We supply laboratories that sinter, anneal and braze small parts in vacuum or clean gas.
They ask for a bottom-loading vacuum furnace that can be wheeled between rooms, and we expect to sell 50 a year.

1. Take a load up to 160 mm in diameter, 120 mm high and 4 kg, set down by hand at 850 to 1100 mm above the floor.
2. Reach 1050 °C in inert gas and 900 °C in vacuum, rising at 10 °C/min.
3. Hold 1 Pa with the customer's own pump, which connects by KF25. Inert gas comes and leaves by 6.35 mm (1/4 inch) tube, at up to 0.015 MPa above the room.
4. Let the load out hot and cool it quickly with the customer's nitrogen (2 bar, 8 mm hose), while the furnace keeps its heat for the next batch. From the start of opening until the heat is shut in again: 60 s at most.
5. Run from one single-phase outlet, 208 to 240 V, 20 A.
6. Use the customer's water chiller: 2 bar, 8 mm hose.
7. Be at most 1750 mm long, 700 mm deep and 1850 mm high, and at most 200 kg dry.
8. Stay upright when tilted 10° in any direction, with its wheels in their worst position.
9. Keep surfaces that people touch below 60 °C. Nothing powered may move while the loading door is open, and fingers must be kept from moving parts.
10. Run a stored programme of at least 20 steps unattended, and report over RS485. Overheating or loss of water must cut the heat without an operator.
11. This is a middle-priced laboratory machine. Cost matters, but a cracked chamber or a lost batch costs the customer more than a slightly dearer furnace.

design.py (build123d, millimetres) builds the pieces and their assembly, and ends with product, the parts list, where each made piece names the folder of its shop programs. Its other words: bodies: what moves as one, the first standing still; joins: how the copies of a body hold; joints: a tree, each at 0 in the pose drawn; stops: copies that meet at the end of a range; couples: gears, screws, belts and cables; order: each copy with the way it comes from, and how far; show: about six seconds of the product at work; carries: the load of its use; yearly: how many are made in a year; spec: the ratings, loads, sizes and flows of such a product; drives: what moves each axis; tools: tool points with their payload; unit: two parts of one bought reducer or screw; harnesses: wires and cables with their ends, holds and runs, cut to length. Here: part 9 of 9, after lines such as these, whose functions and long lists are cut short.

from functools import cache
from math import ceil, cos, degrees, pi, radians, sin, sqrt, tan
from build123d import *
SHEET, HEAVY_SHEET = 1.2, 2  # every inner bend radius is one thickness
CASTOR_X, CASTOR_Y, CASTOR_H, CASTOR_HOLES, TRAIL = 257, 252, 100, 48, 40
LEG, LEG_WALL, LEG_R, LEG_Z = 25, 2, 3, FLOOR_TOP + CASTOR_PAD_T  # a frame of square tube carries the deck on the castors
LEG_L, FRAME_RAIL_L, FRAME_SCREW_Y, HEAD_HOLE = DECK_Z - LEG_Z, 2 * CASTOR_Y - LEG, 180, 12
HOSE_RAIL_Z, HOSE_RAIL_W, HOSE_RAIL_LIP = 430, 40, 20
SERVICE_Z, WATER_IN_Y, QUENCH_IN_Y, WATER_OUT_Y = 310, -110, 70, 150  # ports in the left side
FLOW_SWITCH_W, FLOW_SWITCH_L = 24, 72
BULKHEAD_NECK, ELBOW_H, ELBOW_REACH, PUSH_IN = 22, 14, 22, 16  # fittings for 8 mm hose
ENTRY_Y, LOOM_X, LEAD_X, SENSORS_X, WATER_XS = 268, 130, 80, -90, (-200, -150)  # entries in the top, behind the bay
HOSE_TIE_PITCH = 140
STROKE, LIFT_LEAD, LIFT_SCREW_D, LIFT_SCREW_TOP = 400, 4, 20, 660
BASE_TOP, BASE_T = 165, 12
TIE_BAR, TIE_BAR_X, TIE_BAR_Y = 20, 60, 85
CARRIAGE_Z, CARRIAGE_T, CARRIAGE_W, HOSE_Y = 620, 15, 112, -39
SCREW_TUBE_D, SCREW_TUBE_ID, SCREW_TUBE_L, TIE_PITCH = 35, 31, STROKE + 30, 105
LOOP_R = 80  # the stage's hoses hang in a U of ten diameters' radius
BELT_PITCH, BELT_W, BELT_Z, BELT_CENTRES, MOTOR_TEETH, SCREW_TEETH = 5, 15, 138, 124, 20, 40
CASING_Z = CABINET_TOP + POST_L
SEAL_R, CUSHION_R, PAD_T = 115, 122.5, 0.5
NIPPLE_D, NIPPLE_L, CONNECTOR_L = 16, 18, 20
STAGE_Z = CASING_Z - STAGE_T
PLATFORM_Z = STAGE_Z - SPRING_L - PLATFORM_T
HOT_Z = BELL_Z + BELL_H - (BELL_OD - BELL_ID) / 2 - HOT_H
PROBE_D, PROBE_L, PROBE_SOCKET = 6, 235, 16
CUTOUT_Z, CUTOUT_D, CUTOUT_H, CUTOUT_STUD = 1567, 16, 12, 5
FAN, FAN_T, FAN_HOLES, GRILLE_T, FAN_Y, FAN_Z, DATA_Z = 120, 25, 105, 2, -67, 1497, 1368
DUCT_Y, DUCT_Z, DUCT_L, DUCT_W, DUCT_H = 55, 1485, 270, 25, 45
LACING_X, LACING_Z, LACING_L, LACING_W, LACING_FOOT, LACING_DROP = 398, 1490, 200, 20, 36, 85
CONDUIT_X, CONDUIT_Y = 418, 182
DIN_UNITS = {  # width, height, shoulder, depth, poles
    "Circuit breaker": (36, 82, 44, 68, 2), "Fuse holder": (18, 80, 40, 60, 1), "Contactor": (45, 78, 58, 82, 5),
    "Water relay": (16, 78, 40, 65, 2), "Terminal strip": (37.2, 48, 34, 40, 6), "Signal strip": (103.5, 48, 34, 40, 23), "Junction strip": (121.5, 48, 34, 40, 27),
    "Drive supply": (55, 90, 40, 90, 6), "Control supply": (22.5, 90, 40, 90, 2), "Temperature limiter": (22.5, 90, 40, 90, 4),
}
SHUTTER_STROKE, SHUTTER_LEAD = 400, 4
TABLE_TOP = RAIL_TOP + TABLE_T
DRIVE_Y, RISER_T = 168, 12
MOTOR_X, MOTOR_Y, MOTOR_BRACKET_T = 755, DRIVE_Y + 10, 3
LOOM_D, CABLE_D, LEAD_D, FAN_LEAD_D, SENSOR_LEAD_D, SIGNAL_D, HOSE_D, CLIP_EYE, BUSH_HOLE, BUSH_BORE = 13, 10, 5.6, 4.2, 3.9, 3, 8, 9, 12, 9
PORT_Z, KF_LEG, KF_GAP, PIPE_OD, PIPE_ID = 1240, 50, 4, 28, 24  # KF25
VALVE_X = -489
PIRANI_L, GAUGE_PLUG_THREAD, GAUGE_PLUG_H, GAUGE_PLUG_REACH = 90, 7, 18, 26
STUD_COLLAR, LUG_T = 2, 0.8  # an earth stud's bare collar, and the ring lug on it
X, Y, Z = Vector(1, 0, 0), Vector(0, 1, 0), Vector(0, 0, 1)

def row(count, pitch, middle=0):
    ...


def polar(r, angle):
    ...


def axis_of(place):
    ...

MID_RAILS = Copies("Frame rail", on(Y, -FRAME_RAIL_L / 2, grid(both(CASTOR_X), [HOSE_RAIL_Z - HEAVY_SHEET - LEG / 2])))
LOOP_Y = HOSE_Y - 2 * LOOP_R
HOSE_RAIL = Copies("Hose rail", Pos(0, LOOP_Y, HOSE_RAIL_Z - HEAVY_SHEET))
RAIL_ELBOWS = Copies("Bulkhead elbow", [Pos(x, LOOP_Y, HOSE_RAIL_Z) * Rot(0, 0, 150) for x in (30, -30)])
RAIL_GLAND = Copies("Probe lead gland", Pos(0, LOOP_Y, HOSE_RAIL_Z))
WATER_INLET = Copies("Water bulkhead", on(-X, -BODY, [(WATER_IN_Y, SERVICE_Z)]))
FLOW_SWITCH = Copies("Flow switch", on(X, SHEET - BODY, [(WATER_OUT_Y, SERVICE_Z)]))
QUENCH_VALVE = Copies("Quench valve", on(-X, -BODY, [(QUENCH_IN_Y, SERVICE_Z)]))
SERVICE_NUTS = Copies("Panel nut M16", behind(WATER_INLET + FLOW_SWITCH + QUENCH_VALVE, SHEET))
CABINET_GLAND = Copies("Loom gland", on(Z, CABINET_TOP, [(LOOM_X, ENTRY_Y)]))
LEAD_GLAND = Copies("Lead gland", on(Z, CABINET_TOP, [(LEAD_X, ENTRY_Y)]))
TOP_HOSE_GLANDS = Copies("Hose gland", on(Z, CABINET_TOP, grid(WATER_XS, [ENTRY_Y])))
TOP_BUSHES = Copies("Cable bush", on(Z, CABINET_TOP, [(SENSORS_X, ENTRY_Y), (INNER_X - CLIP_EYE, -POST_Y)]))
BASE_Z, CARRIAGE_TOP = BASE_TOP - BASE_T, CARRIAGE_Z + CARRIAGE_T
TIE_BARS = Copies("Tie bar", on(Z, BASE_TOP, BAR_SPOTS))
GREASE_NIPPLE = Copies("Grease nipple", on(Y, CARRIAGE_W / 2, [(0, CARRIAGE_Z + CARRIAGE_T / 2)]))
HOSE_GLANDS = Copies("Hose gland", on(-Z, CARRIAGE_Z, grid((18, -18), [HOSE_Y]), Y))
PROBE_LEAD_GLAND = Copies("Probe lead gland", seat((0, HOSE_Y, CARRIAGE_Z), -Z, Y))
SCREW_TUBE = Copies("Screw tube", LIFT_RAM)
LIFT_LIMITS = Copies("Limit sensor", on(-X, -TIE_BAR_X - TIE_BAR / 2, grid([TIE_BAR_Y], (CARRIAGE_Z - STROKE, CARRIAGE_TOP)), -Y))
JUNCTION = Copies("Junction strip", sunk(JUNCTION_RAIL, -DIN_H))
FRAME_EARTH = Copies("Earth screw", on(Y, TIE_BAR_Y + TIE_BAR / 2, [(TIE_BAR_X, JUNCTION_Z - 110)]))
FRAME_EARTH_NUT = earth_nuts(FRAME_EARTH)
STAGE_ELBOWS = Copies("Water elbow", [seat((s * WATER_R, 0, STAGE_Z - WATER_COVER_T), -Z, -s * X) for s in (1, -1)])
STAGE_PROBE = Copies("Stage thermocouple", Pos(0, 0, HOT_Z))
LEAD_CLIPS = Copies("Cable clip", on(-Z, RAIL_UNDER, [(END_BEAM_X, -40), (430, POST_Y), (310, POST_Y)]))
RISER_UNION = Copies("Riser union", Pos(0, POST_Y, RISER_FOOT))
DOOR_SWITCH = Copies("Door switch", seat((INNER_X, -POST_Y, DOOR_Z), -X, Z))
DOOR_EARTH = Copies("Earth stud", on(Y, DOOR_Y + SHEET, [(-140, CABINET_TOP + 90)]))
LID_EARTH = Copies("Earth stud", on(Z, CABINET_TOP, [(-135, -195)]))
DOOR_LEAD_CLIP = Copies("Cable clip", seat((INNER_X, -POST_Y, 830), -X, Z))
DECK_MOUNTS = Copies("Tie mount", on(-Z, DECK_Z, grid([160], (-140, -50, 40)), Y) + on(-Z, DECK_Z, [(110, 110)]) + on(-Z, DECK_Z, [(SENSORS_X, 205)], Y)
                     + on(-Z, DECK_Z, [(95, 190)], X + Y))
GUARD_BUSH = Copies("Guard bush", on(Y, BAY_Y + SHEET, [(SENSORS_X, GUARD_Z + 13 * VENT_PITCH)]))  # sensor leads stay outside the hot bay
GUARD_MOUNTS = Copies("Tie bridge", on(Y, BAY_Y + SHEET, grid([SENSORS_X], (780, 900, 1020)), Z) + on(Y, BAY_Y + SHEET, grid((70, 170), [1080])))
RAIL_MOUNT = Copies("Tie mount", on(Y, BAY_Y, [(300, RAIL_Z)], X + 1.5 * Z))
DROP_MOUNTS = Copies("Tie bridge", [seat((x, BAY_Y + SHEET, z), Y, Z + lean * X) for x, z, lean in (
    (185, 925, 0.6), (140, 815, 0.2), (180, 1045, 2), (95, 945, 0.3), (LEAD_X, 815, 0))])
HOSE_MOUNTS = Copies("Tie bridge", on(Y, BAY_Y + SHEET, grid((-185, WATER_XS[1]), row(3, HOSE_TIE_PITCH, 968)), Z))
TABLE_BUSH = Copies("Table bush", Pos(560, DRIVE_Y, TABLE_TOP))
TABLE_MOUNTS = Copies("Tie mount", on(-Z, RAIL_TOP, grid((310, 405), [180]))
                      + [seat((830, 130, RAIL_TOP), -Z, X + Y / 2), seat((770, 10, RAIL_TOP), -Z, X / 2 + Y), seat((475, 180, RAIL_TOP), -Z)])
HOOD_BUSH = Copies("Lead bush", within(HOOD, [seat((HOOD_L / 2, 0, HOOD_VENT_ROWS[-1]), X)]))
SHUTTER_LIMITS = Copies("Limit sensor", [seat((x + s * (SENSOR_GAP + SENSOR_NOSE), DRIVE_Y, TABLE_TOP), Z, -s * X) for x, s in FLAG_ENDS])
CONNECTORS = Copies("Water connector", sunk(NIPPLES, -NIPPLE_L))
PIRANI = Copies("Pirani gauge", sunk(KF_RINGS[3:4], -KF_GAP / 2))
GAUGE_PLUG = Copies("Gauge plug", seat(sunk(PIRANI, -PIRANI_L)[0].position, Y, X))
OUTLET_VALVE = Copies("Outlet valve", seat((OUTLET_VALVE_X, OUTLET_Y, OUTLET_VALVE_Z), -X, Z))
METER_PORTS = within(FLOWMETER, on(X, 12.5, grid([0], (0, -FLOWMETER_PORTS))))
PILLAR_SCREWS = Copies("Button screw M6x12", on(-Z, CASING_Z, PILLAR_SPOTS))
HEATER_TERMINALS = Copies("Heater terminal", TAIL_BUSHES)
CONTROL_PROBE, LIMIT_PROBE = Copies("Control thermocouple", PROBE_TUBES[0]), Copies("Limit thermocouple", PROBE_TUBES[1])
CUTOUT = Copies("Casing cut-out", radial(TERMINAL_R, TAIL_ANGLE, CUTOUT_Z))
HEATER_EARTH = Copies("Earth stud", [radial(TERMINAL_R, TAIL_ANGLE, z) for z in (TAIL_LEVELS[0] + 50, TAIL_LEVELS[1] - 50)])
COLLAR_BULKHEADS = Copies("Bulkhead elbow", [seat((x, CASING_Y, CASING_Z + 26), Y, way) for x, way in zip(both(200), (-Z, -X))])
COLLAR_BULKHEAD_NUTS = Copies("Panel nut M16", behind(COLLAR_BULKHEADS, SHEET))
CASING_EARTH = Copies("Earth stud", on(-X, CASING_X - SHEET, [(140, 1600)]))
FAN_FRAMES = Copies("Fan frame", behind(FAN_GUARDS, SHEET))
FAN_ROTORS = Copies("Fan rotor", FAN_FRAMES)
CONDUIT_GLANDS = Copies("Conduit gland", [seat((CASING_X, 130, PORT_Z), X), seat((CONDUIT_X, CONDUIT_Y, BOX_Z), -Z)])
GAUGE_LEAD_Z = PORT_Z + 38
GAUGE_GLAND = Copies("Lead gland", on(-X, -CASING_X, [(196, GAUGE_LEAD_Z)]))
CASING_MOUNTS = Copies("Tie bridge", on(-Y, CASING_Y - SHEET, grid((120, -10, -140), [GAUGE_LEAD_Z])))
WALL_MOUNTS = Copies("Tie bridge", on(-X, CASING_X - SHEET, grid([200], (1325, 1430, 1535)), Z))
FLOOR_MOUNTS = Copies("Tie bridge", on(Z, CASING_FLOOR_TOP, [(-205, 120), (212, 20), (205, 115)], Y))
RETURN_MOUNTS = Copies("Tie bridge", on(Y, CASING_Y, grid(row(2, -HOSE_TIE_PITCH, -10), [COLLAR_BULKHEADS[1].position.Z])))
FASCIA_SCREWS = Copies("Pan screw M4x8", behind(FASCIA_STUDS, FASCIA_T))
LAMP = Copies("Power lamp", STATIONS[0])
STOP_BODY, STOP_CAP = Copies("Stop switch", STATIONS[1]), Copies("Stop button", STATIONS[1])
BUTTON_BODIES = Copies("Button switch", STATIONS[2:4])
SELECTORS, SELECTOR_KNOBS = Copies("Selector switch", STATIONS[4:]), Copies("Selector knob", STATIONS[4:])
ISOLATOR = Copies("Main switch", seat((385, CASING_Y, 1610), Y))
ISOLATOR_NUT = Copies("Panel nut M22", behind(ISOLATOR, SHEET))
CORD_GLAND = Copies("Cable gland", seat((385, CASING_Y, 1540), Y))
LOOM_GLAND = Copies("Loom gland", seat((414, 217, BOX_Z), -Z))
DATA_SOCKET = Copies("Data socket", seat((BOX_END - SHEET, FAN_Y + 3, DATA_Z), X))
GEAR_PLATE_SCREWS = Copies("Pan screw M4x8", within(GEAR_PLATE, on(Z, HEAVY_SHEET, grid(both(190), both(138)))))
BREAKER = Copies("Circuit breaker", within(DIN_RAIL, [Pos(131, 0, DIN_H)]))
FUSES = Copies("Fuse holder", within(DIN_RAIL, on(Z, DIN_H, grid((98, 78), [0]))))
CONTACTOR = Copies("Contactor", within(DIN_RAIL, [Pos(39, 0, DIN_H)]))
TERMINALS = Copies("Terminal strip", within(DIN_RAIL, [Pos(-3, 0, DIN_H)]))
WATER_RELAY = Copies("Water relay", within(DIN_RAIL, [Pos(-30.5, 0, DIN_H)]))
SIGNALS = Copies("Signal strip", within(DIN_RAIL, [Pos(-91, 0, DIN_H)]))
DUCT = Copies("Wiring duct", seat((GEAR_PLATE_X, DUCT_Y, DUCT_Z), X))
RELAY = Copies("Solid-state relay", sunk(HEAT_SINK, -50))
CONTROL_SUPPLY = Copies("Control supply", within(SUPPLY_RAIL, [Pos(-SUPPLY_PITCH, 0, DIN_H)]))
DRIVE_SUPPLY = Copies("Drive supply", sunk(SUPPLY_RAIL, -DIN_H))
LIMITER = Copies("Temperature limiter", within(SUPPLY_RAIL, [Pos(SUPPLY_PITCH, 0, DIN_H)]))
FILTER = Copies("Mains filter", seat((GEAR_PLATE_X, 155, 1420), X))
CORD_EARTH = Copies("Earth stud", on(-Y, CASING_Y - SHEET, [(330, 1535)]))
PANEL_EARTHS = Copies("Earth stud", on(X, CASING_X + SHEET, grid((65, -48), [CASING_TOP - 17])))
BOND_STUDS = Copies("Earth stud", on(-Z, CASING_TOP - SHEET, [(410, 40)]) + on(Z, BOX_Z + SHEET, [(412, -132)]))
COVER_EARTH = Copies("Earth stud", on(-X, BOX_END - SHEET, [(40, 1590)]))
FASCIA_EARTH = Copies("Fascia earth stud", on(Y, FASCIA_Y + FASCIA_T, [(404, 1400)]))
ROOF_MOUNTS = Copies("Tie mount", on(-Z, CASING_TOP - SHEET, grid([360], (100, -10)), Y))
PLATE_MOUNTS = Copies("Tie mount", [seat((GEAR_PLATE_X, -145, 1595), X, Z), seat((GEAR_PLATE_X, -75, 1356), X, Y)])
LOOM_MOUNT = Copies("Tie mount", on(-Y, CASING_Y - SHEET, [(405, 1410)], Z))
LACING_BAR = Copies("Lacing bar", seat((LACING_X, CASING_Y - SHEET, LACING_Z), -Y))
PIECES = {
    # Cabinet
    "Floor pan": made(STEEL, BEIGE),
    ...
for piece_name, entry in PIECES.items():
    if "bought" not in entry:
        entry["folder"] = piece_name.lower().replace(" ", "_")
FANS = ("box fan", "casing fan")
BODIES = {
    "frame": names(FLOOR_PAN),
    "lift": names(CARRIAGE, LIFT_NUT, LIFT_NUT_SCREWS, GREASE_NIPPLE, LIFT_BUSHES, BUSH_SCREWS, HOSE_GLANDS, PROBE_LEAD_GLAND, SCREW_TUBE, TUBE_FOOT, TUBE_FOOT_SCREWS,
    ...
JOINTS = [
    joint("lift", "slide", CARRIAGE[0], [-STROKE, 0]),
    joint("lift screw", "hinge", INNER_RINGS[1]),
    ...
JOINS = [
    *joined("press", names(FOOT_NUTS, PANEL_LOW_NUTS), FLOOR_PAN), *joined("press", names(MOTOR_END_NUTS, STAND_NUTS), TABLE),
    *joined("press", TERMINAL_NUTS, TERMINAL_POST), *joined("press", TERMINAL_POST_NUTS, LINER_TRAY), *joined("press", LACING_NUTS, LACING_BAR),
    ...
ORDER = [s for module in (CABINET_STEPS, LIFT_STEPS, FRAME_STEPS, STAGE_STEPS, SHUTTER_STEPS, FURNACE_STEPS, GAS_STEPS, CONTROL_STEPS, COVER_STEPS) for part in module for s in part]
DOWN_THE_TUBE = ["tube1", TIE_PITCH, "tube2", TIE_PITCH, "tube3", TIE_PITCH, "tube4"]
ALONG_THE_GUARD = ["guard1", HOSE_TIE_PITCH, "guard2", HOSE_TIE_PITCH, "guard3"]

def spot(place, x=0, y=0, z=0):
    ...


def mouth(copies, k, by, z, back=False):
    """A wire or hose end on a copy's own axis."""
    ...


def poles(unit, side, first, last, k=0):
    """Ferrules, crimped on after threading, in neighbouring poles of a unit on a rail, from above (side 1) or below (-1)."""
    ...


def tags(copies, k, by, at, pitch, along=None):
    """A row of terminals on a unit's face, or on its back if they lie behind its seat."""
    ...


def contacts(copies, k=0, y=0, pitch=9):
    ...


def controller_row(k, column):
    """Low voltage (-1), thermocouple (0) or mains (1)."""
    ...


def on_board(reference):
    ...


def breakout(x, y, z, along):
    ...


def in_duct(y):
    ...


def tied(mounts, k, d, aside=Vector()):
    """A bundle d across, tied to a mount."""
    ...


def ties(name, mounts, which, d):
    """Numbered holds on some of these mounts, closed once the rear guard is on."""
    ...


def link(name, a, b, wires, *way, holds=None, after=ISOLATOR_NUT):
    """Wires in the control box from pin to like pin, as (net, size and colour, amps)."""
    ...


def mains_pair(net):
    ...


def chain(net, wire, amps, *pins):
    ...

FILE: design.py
def dressed(*runs, **more):
    """Runs that are bent by hand along their points, which give their length."""
    return [{"via": run, "dressed": True} | more for run in runs]


def cable(kind, d, a, b, *cores, first=1):
    """A cable from neighbouring pins of a to the pins of b in turn; cores are (net, colour, amps)."""
    return {"kind": kind, "d": d, "from": a, "to": b, "cores": [[net, str(first + k), str(k + 1), *core] for k, (net, *core) in enumerate(cores)]}


def lug(studs, out, k=0):
    """A ring lug on an earth stud's collar."""
    return {"on": studs.names[k], "by": "ring M4", "at": spot(studs[k], z=STUD_COLLAR), "out": out, "row": axis_of(studs[k])}


def bond(name, after, a, b, *way, size="2.5 mm2", kind="flex"):
    return {"name": name, "after": after, "ends": {"a": a, "b": b}, "runs": [["a", *way, "b"]], "wires": [["PE", "a.1", "b.1", f"{size} green-yellow {kind}"]]}


def gripped(copies, k, z, along=None):
    return {"by": copies.names[k], "at": spot(copies[k], z=z), "along": along or axis_of(copies[k])}


def fan_plug(k, out, aside):
    return {"on": FAN_FRAMES.names[k], "by": "JST XH 2", "at": spot(FAN_FRAMES[k], z=FAN_T / 2) + out * FAN / 2 + aside * 40, "out": out, "row": aside, "fitted_in_place": True}


def sensor_lead(copies, k):
    return {"on": copies.names[k], "by": "lead", "at": spot(copies[k], -8, 0, 9), "out": -Plane(copies[k]).x_dir}


def bar_tie(k, side, z, d, y=0):
    """A lead d across, tied to the left (-1) or right (1) side of a tie bar."""
    return {"tie": TIE_BARS.names[k], "at": spot(TIE_BARS[k], side * (TIE_BAR + d) / 2, y, z - BASE_TOP), "along": Z}


def rail_tie(y, side, d):
    """On the left middle rail of the cabinet's frame."""
    return {"tie": MID_RAILS.names[0], "at": spot(MID_RAILS[0], z=FRAME_RAIL_L / 2 + y) + side * (LEG + d) / 2, "along": Y}


def tube_ties(angle, below, d):
    """Down the screw tube from its top; they are closed before the ram goes over it."""
    at = polar((SCREW_TUBE_D + d) / 2, angle)
    return {name: {"tie": SCREW_TUBE.names[0], "at": spot(SCREW_TUBE[0], *at, SCREW_TUBE_L - below - k * TIE_PITCH), "along": Z} for k, name in enumerate(DOWN_THE_TUBE[::2])}


def laced(y, side, d, drop=0):
    """On the lacing bar, or that far down its finger."""
    return {"tie": LACING_BAR.names[0], "at": [LACING_X + HEAVY_SHEET / 2 + side * (HEAVY_SHEET + d) / 2, y, LACING_Z - drop], "along": Z if drop else Y}


def elbow_mouth(copies, k):
    return {"on": copies.names[k], "by": "fitting", "at": spot(copies[k], ELBOW_REACH, 0, ELBOW_H), "out": Plane(copies[k]).x_dir}


def neck_mouth(copies, k=0):
    return mouth(copies, k, "fitting", -BULKHEAD_NECK, True)


def hose(name, after, a, b, *way, holds=None):
    return {"name": name, "after": after, "ends": {"a": a, "b": b}, "holds": holds or {}, "runs": [["a", *way, "b"]],
            "cables": [{"kind": "PU hose 8x5", "d": HOSE_D, "from": "a", "to": "b"}]}


def collar_hose(k, mounts, *way):
    return hose(f"Collar water {k + 1}", COLLAR_BULKHEAD_NUTS.names[k], mouth(CONNECTORS, k, "fitting", CONNECTOR_L), neck_mouth(COLLAR_BULKHEADS, k), *way,
                holds={f"floor{i + 1}": tied(FLOOR_MOUNTS, mount, HOSE_D) for i, mount in enumerate(mounts)})


def hanging_loop(top, foot):
    """The way of a U from a gland in the carriage to its fitting on the hose rail, with the stage up."""
    x0, x1, z = top.position.X, foot.position.X, HOSE_RAIL_Z - BULKHEAD_NECK
    return [x0, HOSE_Y, z], [(x0 + x1) / 2, HOSE_Y - LOOP_R, z - LOOP_R - 10]


def stage_hose(k, s):
    """Down the inside of the ram, through the carriage, and in a U to the hose rail."""
    return hose(f"Stage water {k + 1}", GREASE_NIPPLE.names[0], elbow_mouth(STAGE_ELBOWS, k) | {"after": "@stage"}, neck_mouth(RAIL_ELBOWS, k) | {"after": "@lift unit"},
                141 + 6 * k, [s * 28, -8, PLATFORM_Z], *DOWN_THE_TUBE, 136 - 6 * k, "gland", 480, *hanging_loop(HOSE_GLANDS[k], RAIL_ELBOWS[k]),
                holds=tube_ties(s * 55 - 90, 6 + 6 * k, HOSE_D) | {"gland": gripped(HOSE_GLANDS, k, 8)})


LIFT_CORES, SHUTTER_CORES = [("LIFT A", "red", 4.5), ("LIFT B", "black", 4.5)], [("SHUTTER A", "brown", 1), ("SHUTTER B", "blue", 1)]
POWER_CORES = [("PE", "green-yellow", 0), *LIFT_CORES, *SHUTTER_CORES]
SIGNAL_CORES = [("CONTROL 24V", "brown", 0.2), ("0V", "blue", 0.05), ("BELOW TOP", "yellow", 0.03), ("ABOVE BOTTOM", "violet", 0.03), ("STAGE DOWN", "black", 0.03),
                ("DOOR SHUT", "grey", 0.03), ("NOT OPEN", "pink", 0.03), ("SHUTTER OPEN", "red", 0.03), ("NOT SHUT", "white", 0.03), ("WATER", "green", 0.03)]
STAGE_COUPLE, FAN_SUPPLY = [("STAGE K+", "green", 0), ("STAGE K-", "white", 0)], [("0V", "black", 0.3), ("+24V", "red", 0.3)]
GAUGE_CORES = [("+24V", "brown", 0.05), ("ABOVE BOTTOM", "white", 0.03), ("0V", "blue", 0.05), ("VENTED", "black", 0.03)]
FEED, RETURN, SENSOR_CABLE = ("CONTROL 24V", "brown", 0.04), ("0V", "blue", 0.01), ("4x0.14 black cable", SENSOR_LEAD_D)
STRIPS = {  # the poles of both strips in turn, by the cable that leaves them; jumper bars join the poles of one net
    SIGNALS.names[0]: {"power": POWER_CORES, "signals": SIGNAL_CORES, "box fan": FAN_SUPPLY, "casing fan": FAN_SUPPLY, "gauge": GAUGE_CORES},
    JUNCTION.names[0]: {
        "earth": POWER_CORES[:1], "lift": LIFT_CORES, "shutter": SHUTTER_CORES,
        "up": [FEED, RETURN, ("BELOW TOP", "white", 0.03), ("MOUTH CLOSED", "black", 0.03)],
        "down": [FEED, RETURN, ("ABOVE BOTTOM", "white", 0.03), ("STAGE DOWN", "black", 0.03)],
        "door": [FEED, ("DOOR SHUT", "blue", 0.03)],
        "open": [FEED, RETURN, ("NOT OPEN", "white", 0.03), ("SHUTTER OPEN", "black", 0.03)],
        "shut": [FEED, RETURN, ("NOT SHUT", "white", 0.03), ("MOUTH CLOSED", "black", 0.03)],
        "flow": [("MOUTH CLOSED", "brown", 0.03), ("WATER", "blue", 0.03)], "probe": STAGE_COUPLE,
    },
}
FIELD = STRIPS[JUNCTION.names[0]]
SENSOR_NETS = [net for cores in FIELD.values() for net, *_ in cores][len(POWER_CORES):]
LIVE, NEUTRAL, PILOT_LIVE, PILOT_NEUTRAL = ("4 mm2 brown", 16), ("4 mm2 blue", 16), ("0.75 mm2 red", 0.1), ("0.75 mm2 blue", 0.1)
SUPPLY_LIVE, SUPPLY_NEUTRAL = ("0.75 mm2 red", 1.3), ("0.75 mm2 blue", 1.5)
BOARD_TERMINALS = {
    "J1": ["0V", "DRIVE 24V", "0V", "SUPPLY 24V"],
    "J2": [net for net, *_ in POWER_CORES[1:]],
    "J3": [net for net, *_ in SIGNAL_CORES[:-1]],
    "J4": [net for net, *_ in GAUGE_CORES],
    "J5": ["0V", "RAISE", "LOWER", "0V", "WITHDRAW", "ADVANCE", "+24V", "CONTROL 24V"],
}


def strip_end(strip, side, first, last=None):
    """The poles of one cable on a strip, or of several cables in a row."""
    owners = [name for name, cores in STRIPS[strip.names[0]].items() for _ in cores]
    return poles(strip, side, owners.index(first) + 1, len(owners) - owners[::-1].index(last or first))


def field_lead(name, poles_of, after, unit, kind, *way, holds):
    """A switch's own lead, threaded by its bare end to the junction strip."""
    return {"name": name, "after": after.names[-1], "ends": {"junction": strip_end(JUNCTION, -1, poles_of), "unit": unit}, "holds": holds,
            "runs": dressed(["junction", 0, *way, "unit"]), "cables": [cable(*kind, "junction", "unit", *FIELD[poles_of])]}


def shutter_lead(name, poles_of, k, *way, holds):
    """Both shutter limits' leads run side by side up the left tie bar, under the deck and up the rear guard."""
    off, start = (0.5 - k) * 4, strip_end(JUNCTION, -1, poles_of)["at"]
    bars = {f"bar{i + 1}": bar_tie(0, 1, z + 2 * off, SENSOR_LEAD_D, -off) for i, z in enumerate((422, 560))}
    mounts = {"deck": tied(DECK_MOUNTS, 4, SENSOR_LEAD_D, off * X)} | {f"guard{i + 1}": tied(GUARD_MOUNTS, i, SENSOR_LEAD_D, off * X) for i in range(3)}
    x = SENSORS_X + off
    return field_lead(name, poles_of, GUARD_BUSH, sensor_lead(SHUTTER_LIMITS, k), SENSOR_CABLE,
                      start - 42 * Z, bars["bar1"]["at"] - 36 * Z, "bar1", 0, "bar2", 0, bars["bar2"]["at"] + 25 * Z, [-46 + off, 125, 640], [x, 175, 661], "deck",
                      0, [x, 240, 645], spot(TOP_BUSHES[0], off, z=-35), spot(TOP_BUSHES[0], off, z=25), [x, 244, 750], "guard1", 0, "guard2", 0, "guard3", 0, *way, holds=bars | mounts | holds)


BOX_HARNESSES = [
    {"name": "Mains cord", "after": ISOLATOR_NUT.names[0],
     "ends": {"supply": {"by": "open", "at": spot(CORD_GLAND[0], z=60), "out": -Y}, "jacket": {"by": "strip", "at": spot(CORD_GLAND[0], z=-25), "along": Y},
              "switch": contacts(ISOLATOR, y=-4.5), "earth": lug(CORD_EARTH, Z)},
     "holds": {"gland": gripped(CORD_GLAND, 0, 8)},
     "runs": [["supply", 52, "gland", 33, "jacket"], *dressed(["jacket", 0, [385, 165, 1560], [385, 160, 1595], "switch"], cover="sleeve"),
              *dressed(["jacket", 0, [370, 180, 1555], [338, 205, 1580], "earth"])],
     "cables": [{"kind": "3x2.5 black mains cord", "d": CABLE_D, "from": "supply", "to": "jacket",
                 "cores": [["MAINS L", "1", "1", "brown", 16], ["MAINS N", "2", "2", "blue", 16], ["PE", "3", "3", "green-yellow", 0]]}],
     "wires": [["MAINS L", "jacket.1", "switch.1", *LIVE], ["MAINS N", "jacket.2", "switch.2", *NEUTRAL], ["PE", "jacket.3", "earth.1", "2.5 mm2 green-yellow"]]},
    link("Breaker feed", contacts(ISOLATOR, y=4.5), poles(BREAKER, 1, 1, 2), mains_pair("SWITCHED"), 0, [380, 160, 1630], [345, 168, 1658], [303, 171, 1658]),
    link("Filter feed", poles(BREAKER, -1, 1, 2), tags(FILTER, 0, "spade 6.3", (0, 22, 32), 18), mains_pair("PROTECTED"), 0, [305, 170, 1515], [326, 160, 1470]),
    {"name": "Panel", "after": ISOLATOR_NUT.names[0],
     "ends": {"filter": tags(FILTER, 0, "spade 6.3", (0, -22, 32), 18), "relay": tags(RELAY, 0, "ferrule", (0, 21, 27), 28),
              "fuse1_in": poles(FUSES, -1, 1, 1), "fuse1_out": poles(FUSES, 1, 1, 1), "fuse2_in": poles(FUSES, -1, 1, 1, 1), "fuse2_out": poles(FUSES, 1, 1, 1, 1),
              "poles_in": poles(CONTACTOR, -1, 4, 5), "poles_out": poles(CONTACTOR, 1, 4, 5), "coil_low": poles(CONTACTOR, -1, 1, 2), "coil_high": poles(CONTACTOR, 1, 1, 2),
              "heater": poles(TERMINALS, 1, 2, 3), "bar_low": poles(TERMINALS, -1, 4, 6), "bar_high": poles(TERMINALS, 1, 5, 6), "water": poles(WATER_RELAY, -1, 1, 2),
              "drives": poles(DRIVE_SUPPLY, 1, 3, 4), "pilot": poles(CONTROL_SUPPLY, 1, 1, 2), "limiter": poles(LIMITER, 1, 1, 4),
              "control1": controller_row(0, 1), "control2": controller_row(1, 1),
              "lamp": contacts(LAMP), "stop": contacts(STOP_BODY, y=4.5), "green": contacts(BUTTON_BODIES, 0), "red": contacts(BUTTON_BODIES, 1)},
     "holds": {"d1": in_duct(105), "d2": in_duct(75), "d3": in_duct(40), "d4": in_duct(18), "d5": in_duct(-22), "hub": breakout(340, -92, 1482, X),
               "row1": breakout(340, -120, 1450, Z), "row2": breakout(340, -130, 1415, Y), "low": breakout(385, -70, 1515, Z), "high": breakout(385, -70, 1590, Z),
               "roof1": tied(ROOF_MOUNTS, 1, 9), "top1": breakout(355, 20, 1658, Y), "top2": breakout(355, 65, 1658, Y), "roof2": tied(ROOF_MOUNTS, 0, 5), "top3": breakout(345, 125, 1658, -X)},
     "runs": [*dressed(["d1", 0, "d2", 0, "d3", 0, "d4", 0, "d5"], **{"in": DUCT.names[0]}),
              *dressed(["hub", 0, [378, -80, 1488], "low", 0, "high", 0, [375, -60, 1645], "roof1"], cover="sleeve"),
              *dressed(["d1", 0, [288, 115, 1472], [305, 120, 1440], [322, 145, 1402], "filter"], ["d1", 0, [280, 130, 1486], [282, 135, 1500], "fuse1_in"],
                       ["d1", 0, [282, 115, 1498], "fuse2_in"], ["d2", 0, [290, 95, 1498], "poles_in"], ["d3", 0, [288, 55, 1498], "coil_low"],
                       ["d2", 0, [285, 94, 1482], "limiter"], ["d3", 0, [285, 54, 1482], "drives"], ["d5", 0, [285, 14, 1482], "pilot"],
                       ["d4", 0, [280, 35, 1498], "bar_low"], ["d5", 0, [284, -5, 1498], "water"],
                       ["d5", 0, [279, -70, DUCT_Z], [300, -92, 1484], "hub"], ["roof1", 0, "top1", 0, "top2", 0, "roof2", 0, "top3"],
                       ["hub", 0, [368, -75, 1465], [360, -48, 1438], "relay"], ["hub", 0, [358, -108, 1478], "row1", 0, "row2"],
                       ["row1", 0, [315, -135, 1458], "lamp"], ["row1", 0, [365, -135, 1466], "stop"], ["row2", 0, "green"], ["row2", 0, "red"],
                       ["low", 0, "control2"], ["high", 0, "control1"],
                       ["top1", 0, [295, 25, 1648], "heater"], ["top1", 0, [295, 46, 1645], "bar_high"], ["top2", 0, [315, 63, 1652], "coil_high"],
                       ["top2", 0, [318, 88, 1656], "poles_out"], ["top3", 0, [298, 138, 1652], "fuse1_out"], ["top3", 0, [298, 118, 1652], "fuse2_out"])],
     "wires": [["L", "filter.1", "relay.1", *LIVE], ["RELAY L", "relay.2", "poles_in.2", *LIVE], ["HEATER L", "poles_out.2", "heater.1", *LIVE],
               ["N", "filter.2", "bar_low.1", *NEUTRAL], ["N", "bar_low.2", "poles_in.1", *NEUTRAL], ["HEATER N", "poles_out.1", "heater.2", *NEUTRAL],
               *chain("L", "2.5 mm2 brown", 1, "filter.1", "fuse1_in.1", "fuse2_in.1"),
               *chain("CONTROL L", *SUPPLY_LIVE, "fuse1_out.1", "control1.1", "control2.1", "lamp.1", "stop.1"),
               *chain("N", *PILOT_NEUTRAL, "bar_high.1", "control1.2", "control2.2", "lamp.2"),
               ["NO STOP", "stop.2", "red.1", *PILOT_LIVE], ["NOT OFF", "red.2", "control2.3", *PILOT_LIVE], ["NO ALARM", "control2.4", "control1.3", *PILOT_LIVE],
               *chain("READY", *PILOT_LIVE, "control1.4", "green.1", "coil_high.2"), *chain("HEAT ON", *PILOT_LIVE, "green.2", "water.1", "coil_low.2"),
               ["PERMIT", "water.2", "limiter.3", *PILOT_LIVE], ["COIL", "limiter.4", "coil_low.1", *PILOT_LIVE], ["N", "bar_high.2", "coil_high.1", *PILOT_NEUTRAL],
               ["NO STOP", "stop.2", "drives.1", *SUPPLY_LIVE], *chain("PILOT L", *SUPPLY_LIVE, "fuse2_out.1", "pilot.1", "limiter.1"),
               *chain("N", *SUPPLY_NEUTRAL, "bar_low.3", "pilot.2", "drives.2", "limiter.2")]},
    link("Panel earth", lug(PANEL_EARTHS, -Y), poles(TERMINALS, 1, 1, 1), [("PE", "2.5 mm2 green-yellow", 0)], 0, [255, 29, 1653], [277, 22, 1642], after=GEAR_PLATE_SCREWS),
    link("Signal earth", lug(PANEL_EARTHS, -Y, 1), poles(SIGNALS, 1, 1, 1), [("PE", "1.5 mm2 green-yellow", 0)], 0, [254, -85, 1650], [275, -100, 1634]),
    link("Water relay coil", poles(SIGNALS, 1, 15, 16), poles(WATER_RELAY, 1, 1, 2), [(net, "0.5 mm2 blue", 0.03) for net in ("WATER", "0V")], 0, [298, -36, 1640], [298, -2, 1650]),
    {"name": "Board supply", "after": ISOLATOR_NUT.names[0],
     "ends": {"drives": poles(DRIVE_SUPPLY, -1, 3, 4), "pilot": poles(CONTROL_SUPPLY, -1, 1, 2), "J1": on_board("J1")},
     "holds": {"y": breakout(282, -14, 1326, Y), "plate": tied(PLATE_MOUNTS, 1, 6.5)},
     "runs": dressed(["drives", 0, [285, 50, 1324], "y", 0, [262, -48, 1352], "plate", 0, [262, -122, 1343], "J1"], ["pilot", 0, [287, 13, 1329], "y"]),
     "wires": [[net, f"{('drives', 'pilot')[k // 2]}.{k % 2 + 1}", f"J1.{k + 1}", *wire] for k, (net, wire) in enumerate(zip(
         BOARD_TERMINALS["J1"], (("1.5 mm2 black", 6), ("1.5 mm2 red", 6), ("0.5 mm2 black", 0.9), ("0.5 mm2 red", 0.9))))]},
    {"name": "Board outputs", "after": ISOLATOR_NUT.names[0],
     "ends": {"J2": on_board("J2"), "J3": on_board("J3"), "J4": on_board("J4"), "motors": poles(SIGNALS, 1, 2, 5), "sensors": poles(SIGNALS, 1, 6, 14), "gauge": strip_end(SIGNALS, 1, "gauge")},
     "holds": {"low": breakout(263, -142, 1555, Z), "plate": tied(PLATE_MOUNTS, 0, 10), "high": breakout(275, -120, 1652, Y)},
     "runs": dressed(["J2", 0, "low", 0, "plate", 0, [266, -142, 1638], "high"], ["J3", 0, "low"], ["J4", 0, "low"],
                     ["high", 0, "motors"], ["high", 0, [280, -75, 1650], "sensors"], ["high", 0, [282, -80, 1661], [281, -22, 1657], "gauge"]),
     "wires": [[net, f"{block_name}.{k + 1}", f"{end}.{k + 1}", *wire]
               for block_name, end, *wire in (("J2", "motors", "1 mm2 blue", 4.5), ("J3", "sensors", "0.5 mm2 blue", 0.2), ("J4", "gauge", "0.5 mm2 blue", 0.7))
               for k, net in enumerate(BOARD_TERMINALS[block_name])]},
    {"name": "Selectors", "after": ISOLATOR_NUT.names[0],
     "ends": {"J5": on_board("J5"), "lift": contacts(SELECTORS, 0, pitch=6), "shutter": contacts(SELECTORS, 1, pitch=6), "stop": contacts(STOP_BODY, y=-4.5)},
     "holds": {"y": breakout(300, -128, 1338, X)},
     "runs": dressed(["J5", 0, [270, -155, 1338], "y", 0, [318, -135, 1355], "lift"], ["y", 0, [360, -130, 1350], "shutter"],
                     ["y", 0, [392, -118, 1336], [395, -120, 1440], [372, -135, 1452], "stop"]),
     "wires": [[net, f"J5.{k + 1}", f"{('lift', 'shutter')[k // 3]}.{k % 3 + 1}", "0.5 mm2 blue", 0.03] for k, net in enumerate(BOARD_TERMINALS["J5"][:6])],
     "cables": [cable("2x0.25 black cable", FAN_LEAD_D, "J5", "stop", ("+24V", "red", 0.2), SIGNAL_CORES[0], first=7)]},
    {"name": "Data", "after": ISOLATOR_NUT.names[0],
     "ends": {"control1": controller_row(0, -1), "control2": controller_row(1, -1), "relay": tags(RELAY, 0, "ferrule", (0, -21, 27), 28), "socket": tags(DATA_SOCKET, 0, "solder", (0, 0, -5), 2.77)},
     "holds": {"high": breakout(318, -62, 1545, Z), "low": breakout(385, -30, 1430, Z)},
     "runs": dressed(["control1", 0, [314, -72, 1595], "high", 0, [335, -55, 1495], [380, -32, 1470], "low"], ["high", 0, "control2"], ["low", 0, [368, -42, 1396], "relay"], ["low", 0, [378, -45, 1355], "socket"]),
     "cables": [cable("2x0.14 twisted pair cable", SIGNAL_D, "control1", "relay", ("DRIVE+", "brown", 0.02), ("DRIVE-", "white", 0.02), first=3),
                *(cable("2x0.14 twisted pair cable", SIGNAL_D, a, b, ("RS485 A", "brown", 0.02), ("RS485 B", "white", 0.02)) for a, b in (("control1", "control2"), ("control2", "socket")))]},
]

HARNESSES = [
    *BOX_HARNESSES,
    {"name": "Heater", "after": ISOLATOR_NUT.names[0],
     "ends": {"strip": poles(TERMINALS, -1, 1, 3), "input": controller_row(0, 0), "supply": strip_end(SIGNALS, -1, "casing fan", "gauge"),
              "low": mouth(HEATER_TERMINALS, 0, "ferrule", 24), "high": mouth(HEATER_TERMINALS, 1, "ferrule", 24), "probe": mouth(CONTROL_PROBE, 0, "lead", 24),
              "limiter": tags(LIMITER, 0, "ferrule", (0, 15, DIN_UNITS["Temperature limiter"][3]), 5), "limit": mouth(LIMIT_PROBE, 0, "lead", 24), "cutout": mouth(CUTOUT, 0, "lead", CUTOUT_H),
              "earth": lug(HEATER_EARTH, Plane(HEATER_EARTH[0]).x_dir), "fan": fan_plug(1, X, -Z),
              "gauge": {"on": PIRANI.names[0], "drawn": GAUGE_PLUG.names[0], "by": "M8 4", "at": spot(GAUGE_PLUG[0], GAUGE_PLUG_REACH, 0, GAUGE_PLUG_H), "out": X, "fitted_in_place": True}},
     "holds": {"y1": breakout(365, 62, 1505, [0.6, 0.7, -0.3]), "bar": laced(120, -1, LOOM_D), "finger": laced(CONDUIT_Y, -1, LOOM_D, 65),
               "box": gripped(CONDUIT_GLANDS, 1, 10), "casing": gripped(CONDUIT_GLANDS, 0, 10),
               "y2": breakout(197, 160, 1255, [0, 0.8, 0.5]), **{f"side{k + 1}": tied(WALL_MOUNTS, k, d) for k, d in enumerate((10.5, 9.5, 6.5))},
               **{f"rear{k + 1}": tied(CASING_MOUNTS, k, LEAD_D) for k in range(3)}, "wall": gripped(GAUGE_GLAND, 0, 8)},
     "runs": [*dressed(["strip", 0, [290, 27, 1522], [330, 33, 1515], "y1"], cover="sleeve"), *dressed(["input", 0, [345, -10, 1604], [350, 30, 1535], "y1"]),
              *dressed(["limiter", 0, [398, 95, 1415], [394, 62, 1468], "bar"]), ["supply", 145, [300, -8, 1522], "y1"], {"via": ["y1", 70, "bar", 104, "finger", 125, "box"], "cover": "sleeve"},
              {"via": ["box", 258, [420, 174, 1228], [388, 156, 1200], [320, 138, 1218], "casing"], "cover": "conduit 17"},
              ["casing", 67, "y2", 100, "side1", 106, "side2", 125, [222, 222, 1490], "fan"],
              ["y2", 140, [185, 215, GAUGE_LEAD_Z], "rear1", 132, "rear2", 132, "rear3", 120, "wall", 130, "gauge"],
              *dressed(["side2", 0, "side3", 0, [228, 200, 1590], [197, 197, 1594], "high"], ["side1", 0, [226, 200, 1355], [200, 200, 1378], "low"],
                       ["side1", 0, [226, 204, 1355], [205, 215, 1395], [150, 212, 1425], [122, 182, 1428], "earth"], ["side2", 0, [228, 200, 1462], [208, 193, 1486], "probe"],
                       ["side2", 0, [226, 208, 1460], [198, 214, 1486], "limit"], ["side3", 0, [226, 200, 1564], [195, 195, CUTOUT_Z], "cutout"])],
     "wires": [["PE", "strip.1", "earth.1", "2.5 mm2 green-yellow PTFE"],
               ["HEATER L", "strip.2", "low.1", "2.5 mm2 brown PTFE", 16], ["HEATER N", "strip.3", "high.1", "2.5 mm2 blue PTFE", 16],
               ["CUT-OUT A", "limiter.3", "cutout.1", "0.5 mm2 white PTFE", 0.01], ["CUT-OUT B", "limiter.4", "cutout.2", "0.5 mm2 black PTFE", 0.01]],
     "cables": [cable("2x0.22 screened thermocouple cable", SIGNAL_D, "input", "probe", ("K+", "green", 0), ("K-", "white", 0)),
                cable("2x0.22 screened thermocouple cable", SIGNAL_D, "limiter", "limit", ("LIMIT K+", "green", 0), ("LIMIT K-", "white", 0)),
                cable("2x0.25 silicone cable", FAN_LEAD_D, "supply", "fan", *FAN_SUPPLY), cable("4x0.34 silicone cable", LEAD_D, "supply", "gauge", *GAUGE_CORES, first=3)]},
    {"name": "Motion", "after": ISOLATOR_NUT.names[0],
     "ends": {"power": strip_end(SIGNALS, -1, "power"), "signals": strip_end(SIGNALS, -1, "signals"), "input": controller_row(1, 0),
              "motors": strip_end(JUNCTION, 1, "earth", "shutter"), "sensors": strip_end(JUNCTION, 1, "up", "flow"), "probe": strip_end(JUNCTION, 1, "probe")},
     "holds": {"y1": breakout(350, -14, 1502, [0.8, 0.55, -0.15]), "bar1": laced(75, 1, LOOM_D), "bar2": laced(160, 1, LOOM_D),
               "rear": tied(LOOM_MOUNT, 0, LOOM_D), "box": gripped(LOOM_GLAND, 0, 10), "rail": tied(RAIL_MOUNT, 0, LOOM_D), **ties("drop", DROP_MOUNTS, (0, 1), LOOM_D),
               "cabinet": gripped(CABINET_GLAND, 0, 10), "deck": tied(DECK_MOUNTS, 5, LOOM_D), "y2": breakout(45, 145, 590, [0.3, 0.3, 0.9])},
     "runs": [["power", 148, [286, -85, 1512], [310, -45, 1506], "y1"], *dressed(["signals", 0, [286, -55, 1520], [318, -26, 1512], "y1"], ["input", 0, [346, -50, 1528], "y1"]),
              {"via": ["y1", 120, [400, 25, LACING_Z], "bar1", 86, "bar2", 120, "rear", 109, "box", 243, "rail", 210, "drop1", 120, "drop2", 130, "cabinet", 118, "deck", 105, "y2"], "cover": "sleeve"},
              ["y2", 120, "motors"], *dressed(["y2", 0, [-5, 126, 545], "sensors"], ["y2", 0, [-10, 140, 565], [-52, 128, 535], "probe"])],
     "cables": [cable("5x0.75 black cable", 7, "power", "motors", *POWER_CORES), cable("2x0.22 screened thermocouple cable", SIGNAL_D, "input", "probe", *STAGE_COUPLE),
                {"kind": "10x0.14 black cable", "d": 5.4, "from": "signals", "to": "sensors",
                 "cores": [[net, str(k + 1), str(SENSOR_NETS.index(net) + 1), *core] for k, (net, *core) in enumerate(SIGNAL_CORES)]}]},
    {"name": "Shutter motor", "after": HOOD_BUSH.names[0],
     "ends": {"motor": {"on": "Shutter motor case-1", "by": "lead", "at": [MOTOR_X + 110, MOTOR_Y, TABLE_TOP + 14.5], "out": X}, "junction": strip_end(JUNCTION, -1, "shutter")},
     "holds": {"cabinet": gripped(LEAD_GLAND, 0, 8), **{f"c{k + 1}": gripped(LEAD_CLIPS, k, CLIP_EYE, X) for k in range(3)},
               **ties("drop", DROP_MOUNTS, (2, 3, 4), LEAD_D), "hood": gripped(HOOD_BUSH, 0, -2), "t1": tied(TABLE_MOUNTS, 2, LEAD_D), "t2": tied(TABLE_MOUNTS, 3, LEAD_D)},
     "runs": [["motor", 31, "hood", 144, [916, 167, 1118], [890, 155, 1102], "t1", 140, "t2", 120, "c1",
               400, [590, 20, 1075], [510, 180, 1072], "c2", 122, "c3",
               142, [240, 240, 1066], "drop1", 136, "drop2", 132, "drop3", 132, "cabinet", 430, [75, 220, 420], [42, 160, 378], "junction"]],
     "cables": [cable("2x0.75 black cable", LEAD_D, "motor", "junction", *SHUTTER_CORES)]},
    {"name": "Lift motor", "after": JUNCTION.names[0],
     "ends": {"motor": {"on": "Lift motor case-1", "by": "lead", "at": [34, BELT_CENTRES, BASE_TOP + 165], "out": X}, "junction": strip_end(JUNCTION, -1, "lift")},
     "runs": [["motor", 120, "junction"]],
     "cables": [cable("2x0.75 black cable", LEAD_D, "motor", "junction", *LIFT_CORES)]},
    field_lead("Top limit", "up", JUNCTION, sensor_lead(LIFT_LIMITS, 1), SENSOR_CABLE,
               [27, 124, 362], [-72, 118, 362], [-72, TIE_BAR_Y, 380], "bar1", 0, "bar2", 0, [-74, TIE_BAR_Y, 570], [-79, 132, 600], [-79, 132, CARRIAGE_TOP],
               holds={"bar1": bar_tie(0, -1, 410, SENSOR_LEAD_D), "bar2": bar_tie(0, -1, 540, SENSOR_LEAD_D)}),
    field_lead("Bottom limit", "down", JUNCTION, sensor_lead(LIFT_LIMITS, 0), SENSOR_CABLE,
               [11, 128, 368], [-78, 126, 368], [-72, TIE_BAR_Y, 325], "bar", 0, [-74, TIE_BAR_Y, 270], [-79, 132, 252], [-79, 132, CARRIAGE_Z - STROKE],
               holds={"bar": bar_tie(0, -1, 295, SENSOR_LEAD_D)}),
    field_lead("Door switch", "door", DOOR_LEAD_CLIP, {"on": DOOR_SWITCH.names[0], "by": "lead", "at": spot(DOOR_SWITCH[0], -30, 0, 4.5), "out": -Z}, ("2x0.75 black cable", LEAD_D),
               [-2, 122, 378], [47, TIE_BAR_Y, 378], "bar1", 0, "bar2", 0, [47, TIE_BAR_Y, 590], [47, 110, 625], [70, 110, 661], "deck4", 0, [160, 110, 661], "deck3", 0, "deck2", 0, "deck1",
               0, [156, -175, 636], spot(TOP_BUSHES[1], z=-44), "clip", 0,
               holds={"bar1": bar_tie(1, -1, 420, LEAD_D), "bar2": bar_tie(1, -1, 560, LEAD_D), "clip": gripped(DOOR_LEAD_CLIP, 0, CLIP_EYE, Z),
                      **{f"deck{k + 1}": tied(DECK_MOUNTS, k, LEAD_D) for k in range(4)}}),
    shutter_lead("Open limit", "open", 0, [SENSORS_X + 2, 243, 1080], "guard4", 0, "guard5", 0, [248, 243, 1075], [252, 184, 1074], [275, 180, 1113], "table1", 0, "table2",
                 0, "table5", 0, [520, 174, 1098], spot(TABLE_BUSH[0], z=-28), spot(TABLE_BUSH[0], z=12),
                 holds={f"guard{k + 1}": tied(GUARD_MOUNTS, k, SENSOR_LEAD_D) for k in (3, 4)} | {f"table{k + 1}": tied(TABLE_MOUNTS, k, SENSOR_LEAD_D) for k in (0, 1, 4)}),
    shutter_lead("Shut limit", "shut", 1, [SENSORS_X - 2, 243, 1065], spot(GUARD_BUSH[0], z=26), spot(GUARD_BUSH[0], z=-16), [-102, DRIVE_Y, 1132], holds={}),
    field_lead("Flow switch", "flow", SERVICE_NUTS, {"on": FLOW_SWITCH.names[0], "by": "lead", "at": spot(FLOW_SWITCH[0], 0, FLOW_SWITCH_W / 2 + 8, 48), "out": Z}, ("2x0.14 black cable", SIGNAL_D),
               [-43, 134, 380], [-100, 136, 378], [-CASTOR_X, 85, 398], "rail", 0, [-252, WATER_OUT_Y, 400], holds={"rail": rail_tie(120, -Z, SIGNAL_D)}),

    {"name": "Stage probe", "after": GREASE_NIPPLE.names[0],
     "ends": {"junction": strip_end(JUNCTION, -1, "probe") | {"after": "@lift unit"},
              "probe": mouth(STAGE_PROBE, 0, "push-pull 2", -PROBE_L - PROBE_SOCKET, True) | {"after": "@stage"}},
     "holds": {**tube_ties(-90, 24, SIGNAL_D), "carriage": gripped(PROBE_LEAD_GLAND, 0, 4), "gland": gripped(RAIL_GLAND, 0, 4),
               **{f"front{k + 1}": {"tie": HOSE_RAIL.names[0], "at": [x, LOOP_Y - 12, HOSE_RAIL_Z + SIGNAL_D / 2], "along": X} for k, x in enumerate((-95, -195))},
               **{f"side{k + 1}": rail_tie(y, Z, SIGNAL_D) for k, y in enumerate(row(3, 100, -30))}},
     "runs": [["probe", 60, *DOWN_THE_TUBE, 113, "carriage", 490, *hanging_loop(PROBE_LEAD_GLAND[0], RAIL_GLAND[0]), "gland", 125, [-30, -206, 462], "front1", 102, "front2",
               118, [-240, -195, 433], "side1", 102, "side2", 102, "side3", 290, [-215, 128, 426], [-95, 150, 392], [-55, 132, 388], "junction"]],
     "cables": [cable("2x0.22 flex thermocouple cable", SIGNAL_D, "junction", "probe", *STAGE_COUPLE)]},
    {"name": "Box fan", "after": ISOLATOR_NUT.names[0], "ends": {"supply": strip_end(SIGNALS, -1, "box fan"), "fan": fan_plug(0, Y, Z)},
     "holds": {"bar": {"tie": LACING_BAR.names[0], "at": [LACING_X + HEAVY_SHEET / 2, 45, LACING_Z + (LACING_W + FAN_LEAD_D) / 2], "along": Y}},
     "runs": [*dressed(["supply", 0, [290, -38, 1528], [345, -12, 1524], [392, 12, 1506], "bar"]), ["bar", 150, [410, 75, 1520], "fan"]],
     "cables": [cable("2x0.25 black cable", FAN_LEAD_D, "supply", "fan", *FAN_SUPPLY)]},
    bond("Frame earth", FRAME_EARTH_NUT.names[0], strip_end(JUNCTION, -1, "earth"), lug(FRAME_EARTH, Z), 80, size="1.5 mm2"),
    bond("Casing earth", PILLAR_SCREWS.names[0], lug(HEATER_EARTH, -Plane(HEATER_EARTH[1]).x_dir, 1), lug(CASING_EARTH, -Z), 110, kind="silicone"),
    bond("Cover earth", "@box cover", lug(BOND_STUDS, Y), lug(COVER_EARTH, Y), 150, [415, 110, 1622], size="1.5 mm2"),
    bond("Fascia earth", FASCIA_SCREWS.names[0], lug(BOND_STUDS, -Y, 1), lug(FASCIA_EARTH, -Z), 115, size="1.5 mm2"),
    bond("Door earth", "@door", lug(LID_EARTH, -Y), lug(DOOR_EARTH, -Z), 210, [-110, -225, 690], [-65, -222, 715], [-115, -232, 735], size="1.5 mm2"),
    hose("Water in", SERVICE_NUTS.names[0], neck_mouth(WATER_INLET), elbow_mouth(RAIL_ELBOWS, 1), 295),
    stage_hose(0, 1), stage_hose(1, -1),
    hose("Water riser", "@rear guard", elbow_mouth(RAIL_ELBOWS, 0), elbow_mouth(COLLAR_BULKHEADS, 0),
         365, [-190, -90, 440], "rail", 440, [-220, 205, 480], "top", 145, *ALONG_THE_GUARD, 89,
         holds={"rail": rail_tie(20, X, HOSE_D), "top": gripped(TOP_HOSE_GLANDS, 0, 8), **ties("guard", HOSE_MOUNTS, (0, 1, 2), HOSE_D)}),
    collar_hose(0, [0], 77, "floor1", 98), collar_hose(1, [1, 2], 121, "floor1", 99, "floor2", 103),
    hose("Water return", "@rear guard", elbow_mouth(COLLAR_BULKHEADS, 1), mouth(FLOW_SWITCH, 0, "fitting", FLOW_SWITCH_L),
         119, "rear1", HOSE_TIE_PITCH, "rear2", 145, *ALONG_THE_GUARD, 144, "top", 465, [-130, 190, 400],
         holds={"top": gripped(TOP_HOSE_GLANDS, 1, 8), **ties("guard", HOSE_MOUNTS, (5, 4, 3), HOSE_D), **{f"rear{k + 1}": tied(RETURN_MOUNTS, k, HOSE_D) for k in range(2)}}),
    hose("Quench gas", "Riser union-1", mouth(RISER_UNION, 0, "fitting", -20, True), neck_mouth(QUENCH_VALVE), 570, [-30, 200, 380], [-140, 110, 310]),
]

# ---------------------------------------------------------------- product

product = {
    "name": "Bottom-loading vacuum furnace, 1050 C, with shutter and gas quench",
    "yearly": 50,
    "pieces": PIECES,
    "bodies": BODIES,
    "joins": JOINS,
    "joints": JOINTS,
    "stops": [
        {"joint": "lift", "at": 0, "between": ["Stage flange-1", "Collar-1"]},
        {"joint": "lift", "at": -STROKE, "between": ["Lift bush-1", "Lift stop-1"]},
        {"joint": "shutter", "at": 0, "between": ["Nut block-1", "Shutter stop-1"]},
        {"joint": "shutter", "at": -SHUTTER_STROKE, "between": ["Nut block-1", "Shutter stop-2"]},
        {"joint": "door", "at": 0, "between": ["Door-1", "Door switch-1"]},
    ],
    "couples": [
        {"follows": "lift screw", "drive": "lift", "ratio": -360 / LIFT_LEAD, "between": ["Lift screw-1", "Lift nut-1"], "unit": True},
        {"follows": "lift motor", "drive": "lift screw", "between": ["Motor pulley-1", "Screw pulley-1"], "belt": "Lift belt-1"},
        {"follows": "shutter screw", "drive": "shutter", "ratio": -360 / SHUTTER_LEAD, "between": ["Shutter screw-1", "Shutter nut-1"], "unit": True},
    ],
    "drives": [
        # 2.5 N m x 2 x 0.95 on a lead of 4 at 35% gives 2600 N; the trapezoidal thread locks itself. The supply's limit of 6 A sets the peak
        {"joint": "lift", "by": ["Lift motor case-1", "Lift motor shaft-1"], "rated": 2600, "peak": 3500, "speed": 10, "brake": False},
        # 0.19 N m on a lead of 4 at 90% gives 265 N; the coupling slips at the peak
        {"joint": "shutter", "by": ["Shutter motor case-1", "Shutter motor shaft-1"], "rated": 260, "peak": 400, "speed": 40, "brake": False},
        *({"joint": fan, "by": [frame, rotor], "rated": 0.008, "peak": 0.015, "speed": 20400, "brake": False} for fan, frame, rotor in zip(FANS, FAN_FRAMES.names, FAN_ROTORS.names)),
    ],
    # The table gauges the load: what slides in under it, 135 high at most, passes 10 under the shutter
    "tools": [{"on": "Hearth plate-1", "at": [0, 0, HOT_Z], "payload_kg": 5}],
    "carries": [{"on": ["Hearth plate-1"], "newtons": 50}],
    "harnesses": HARNESSES,
    "order": ORDER,
    "show": [
        {"move": {"lift": -STROKE, "lift selector": 45, "quench valve": -90}, "seconds": 1.2},
        {"move": {"shutter": -SHUTTER_STROKE, "shutter selector": 45, "lift selector": 0}, "seconds": 1},
        {"move": {"door": 110, "shutter selector": 0, "quench valve": 0}, "seconds": 1},
        {"move": {"door": 0}, "seconds": 0.6},
        {"move": {"shutter": 0, "shutter selector": -45}, "seconds": 0.9},
        {"move": {"lift": 0, "lift selector": -45, "shutter selector": 0}, "seconds": 1},
        {"move": {"lift selector": 0, "vacuum valve": 2880, "heat on": -3, **{fan: 1440 for fan in FANS}}, "seconds": 0.6, "steady": True},
        {"light": True, "seconds": 0.4},
    ],
    "spec": {
        "grams": 160000,
        "size": [1560, 607, 1673],
        "volts": 230,
        "watts": 3600,
        "hot": {"Heater coil-1": 1250, "Heater coil-2": 1250, "Coil link-1": 1250, "Heater tail-1": 500, "Heater tail-2": 500},  # with the chamber at 1200, which only a fault brings
        "work": [{"drive": "lift", "by": "motor", "out": "lift", "travel": STROKE, "newtons": 2000, "rated": 2600},
                 {"drive": "shutter", "by": "motor", "out": "shutter", "travel": SHUTTER_STROKE, "newtons": 20, "rated": 260}],
        "loads": [{"on": "Stage flange-1", "newtons": 830, "way": -Z, "at": [0, 0, CASING_Z]}],  # gas at 0.02 MPa
        "flows": [
            {"of": "vacuum", "bar": 1, "in": [-SEAL_R, 0, PORT_Z], "out": [VALVE_X, 0, PORT_Z - KF_LEG + 4], "open": {"vacuum valve": 2880}, "shut": {"vacuum valve": 0}, "bore": 8},
            {"of": "argon", "bar": 0.2, "in": spot(METER_PORTS[1], z=20), "out": spot(OUTLET_VALVE[0], z=-20),
             "open": {"gas flow": 1800, "gas inlet": 1800, "gas outlet": 1800}, "shut": {"gas inlet": 0}, "bore": 1},
            {"of": "water", "bar": 2, "in": spot(CONNECTORS[0], z=PUSH_IN), "out": spot(CONNECTORS[1], z=PUSH_IN), "bore": 4},
            {"of": "water", "bar": 2, "in": spot(STAGE_ELBOWS[0], 18, 0, ELBOW_H), "out": spot(STAGE_ELBOWS[1], 18, 0, ELBOW_H), "bore": 4},
            {"of": "nitrogen", "bar": 2, "in": spot(QUENCH_VALVE[0], z=48), "out": spot(QUENCH_VALVE[0], z=-18), "open": {"quench valve": -90}, "shut": {"quench valve": 0}, "bore": 5},
        ],
        "mates": [["Post-1", "slot I8"], ["Shutter rod-1", "rod LM16"], ["Lift rod-1", "rod LM20"], ["Bearing riser-1", "BK 10 base"],
                  ["Fascia-1", "22 hole"], ["Stage flange-1", "G1/8 port", [0, 0, STAGE_Z], -Z], ["Water bulkhead-1", "push-in 8"], ["Flow switch-1", "push-in 8"],
                  ["Quench valve-1", "push-in 8"], ["Angle valve-1", "KF25"]],
    },
}
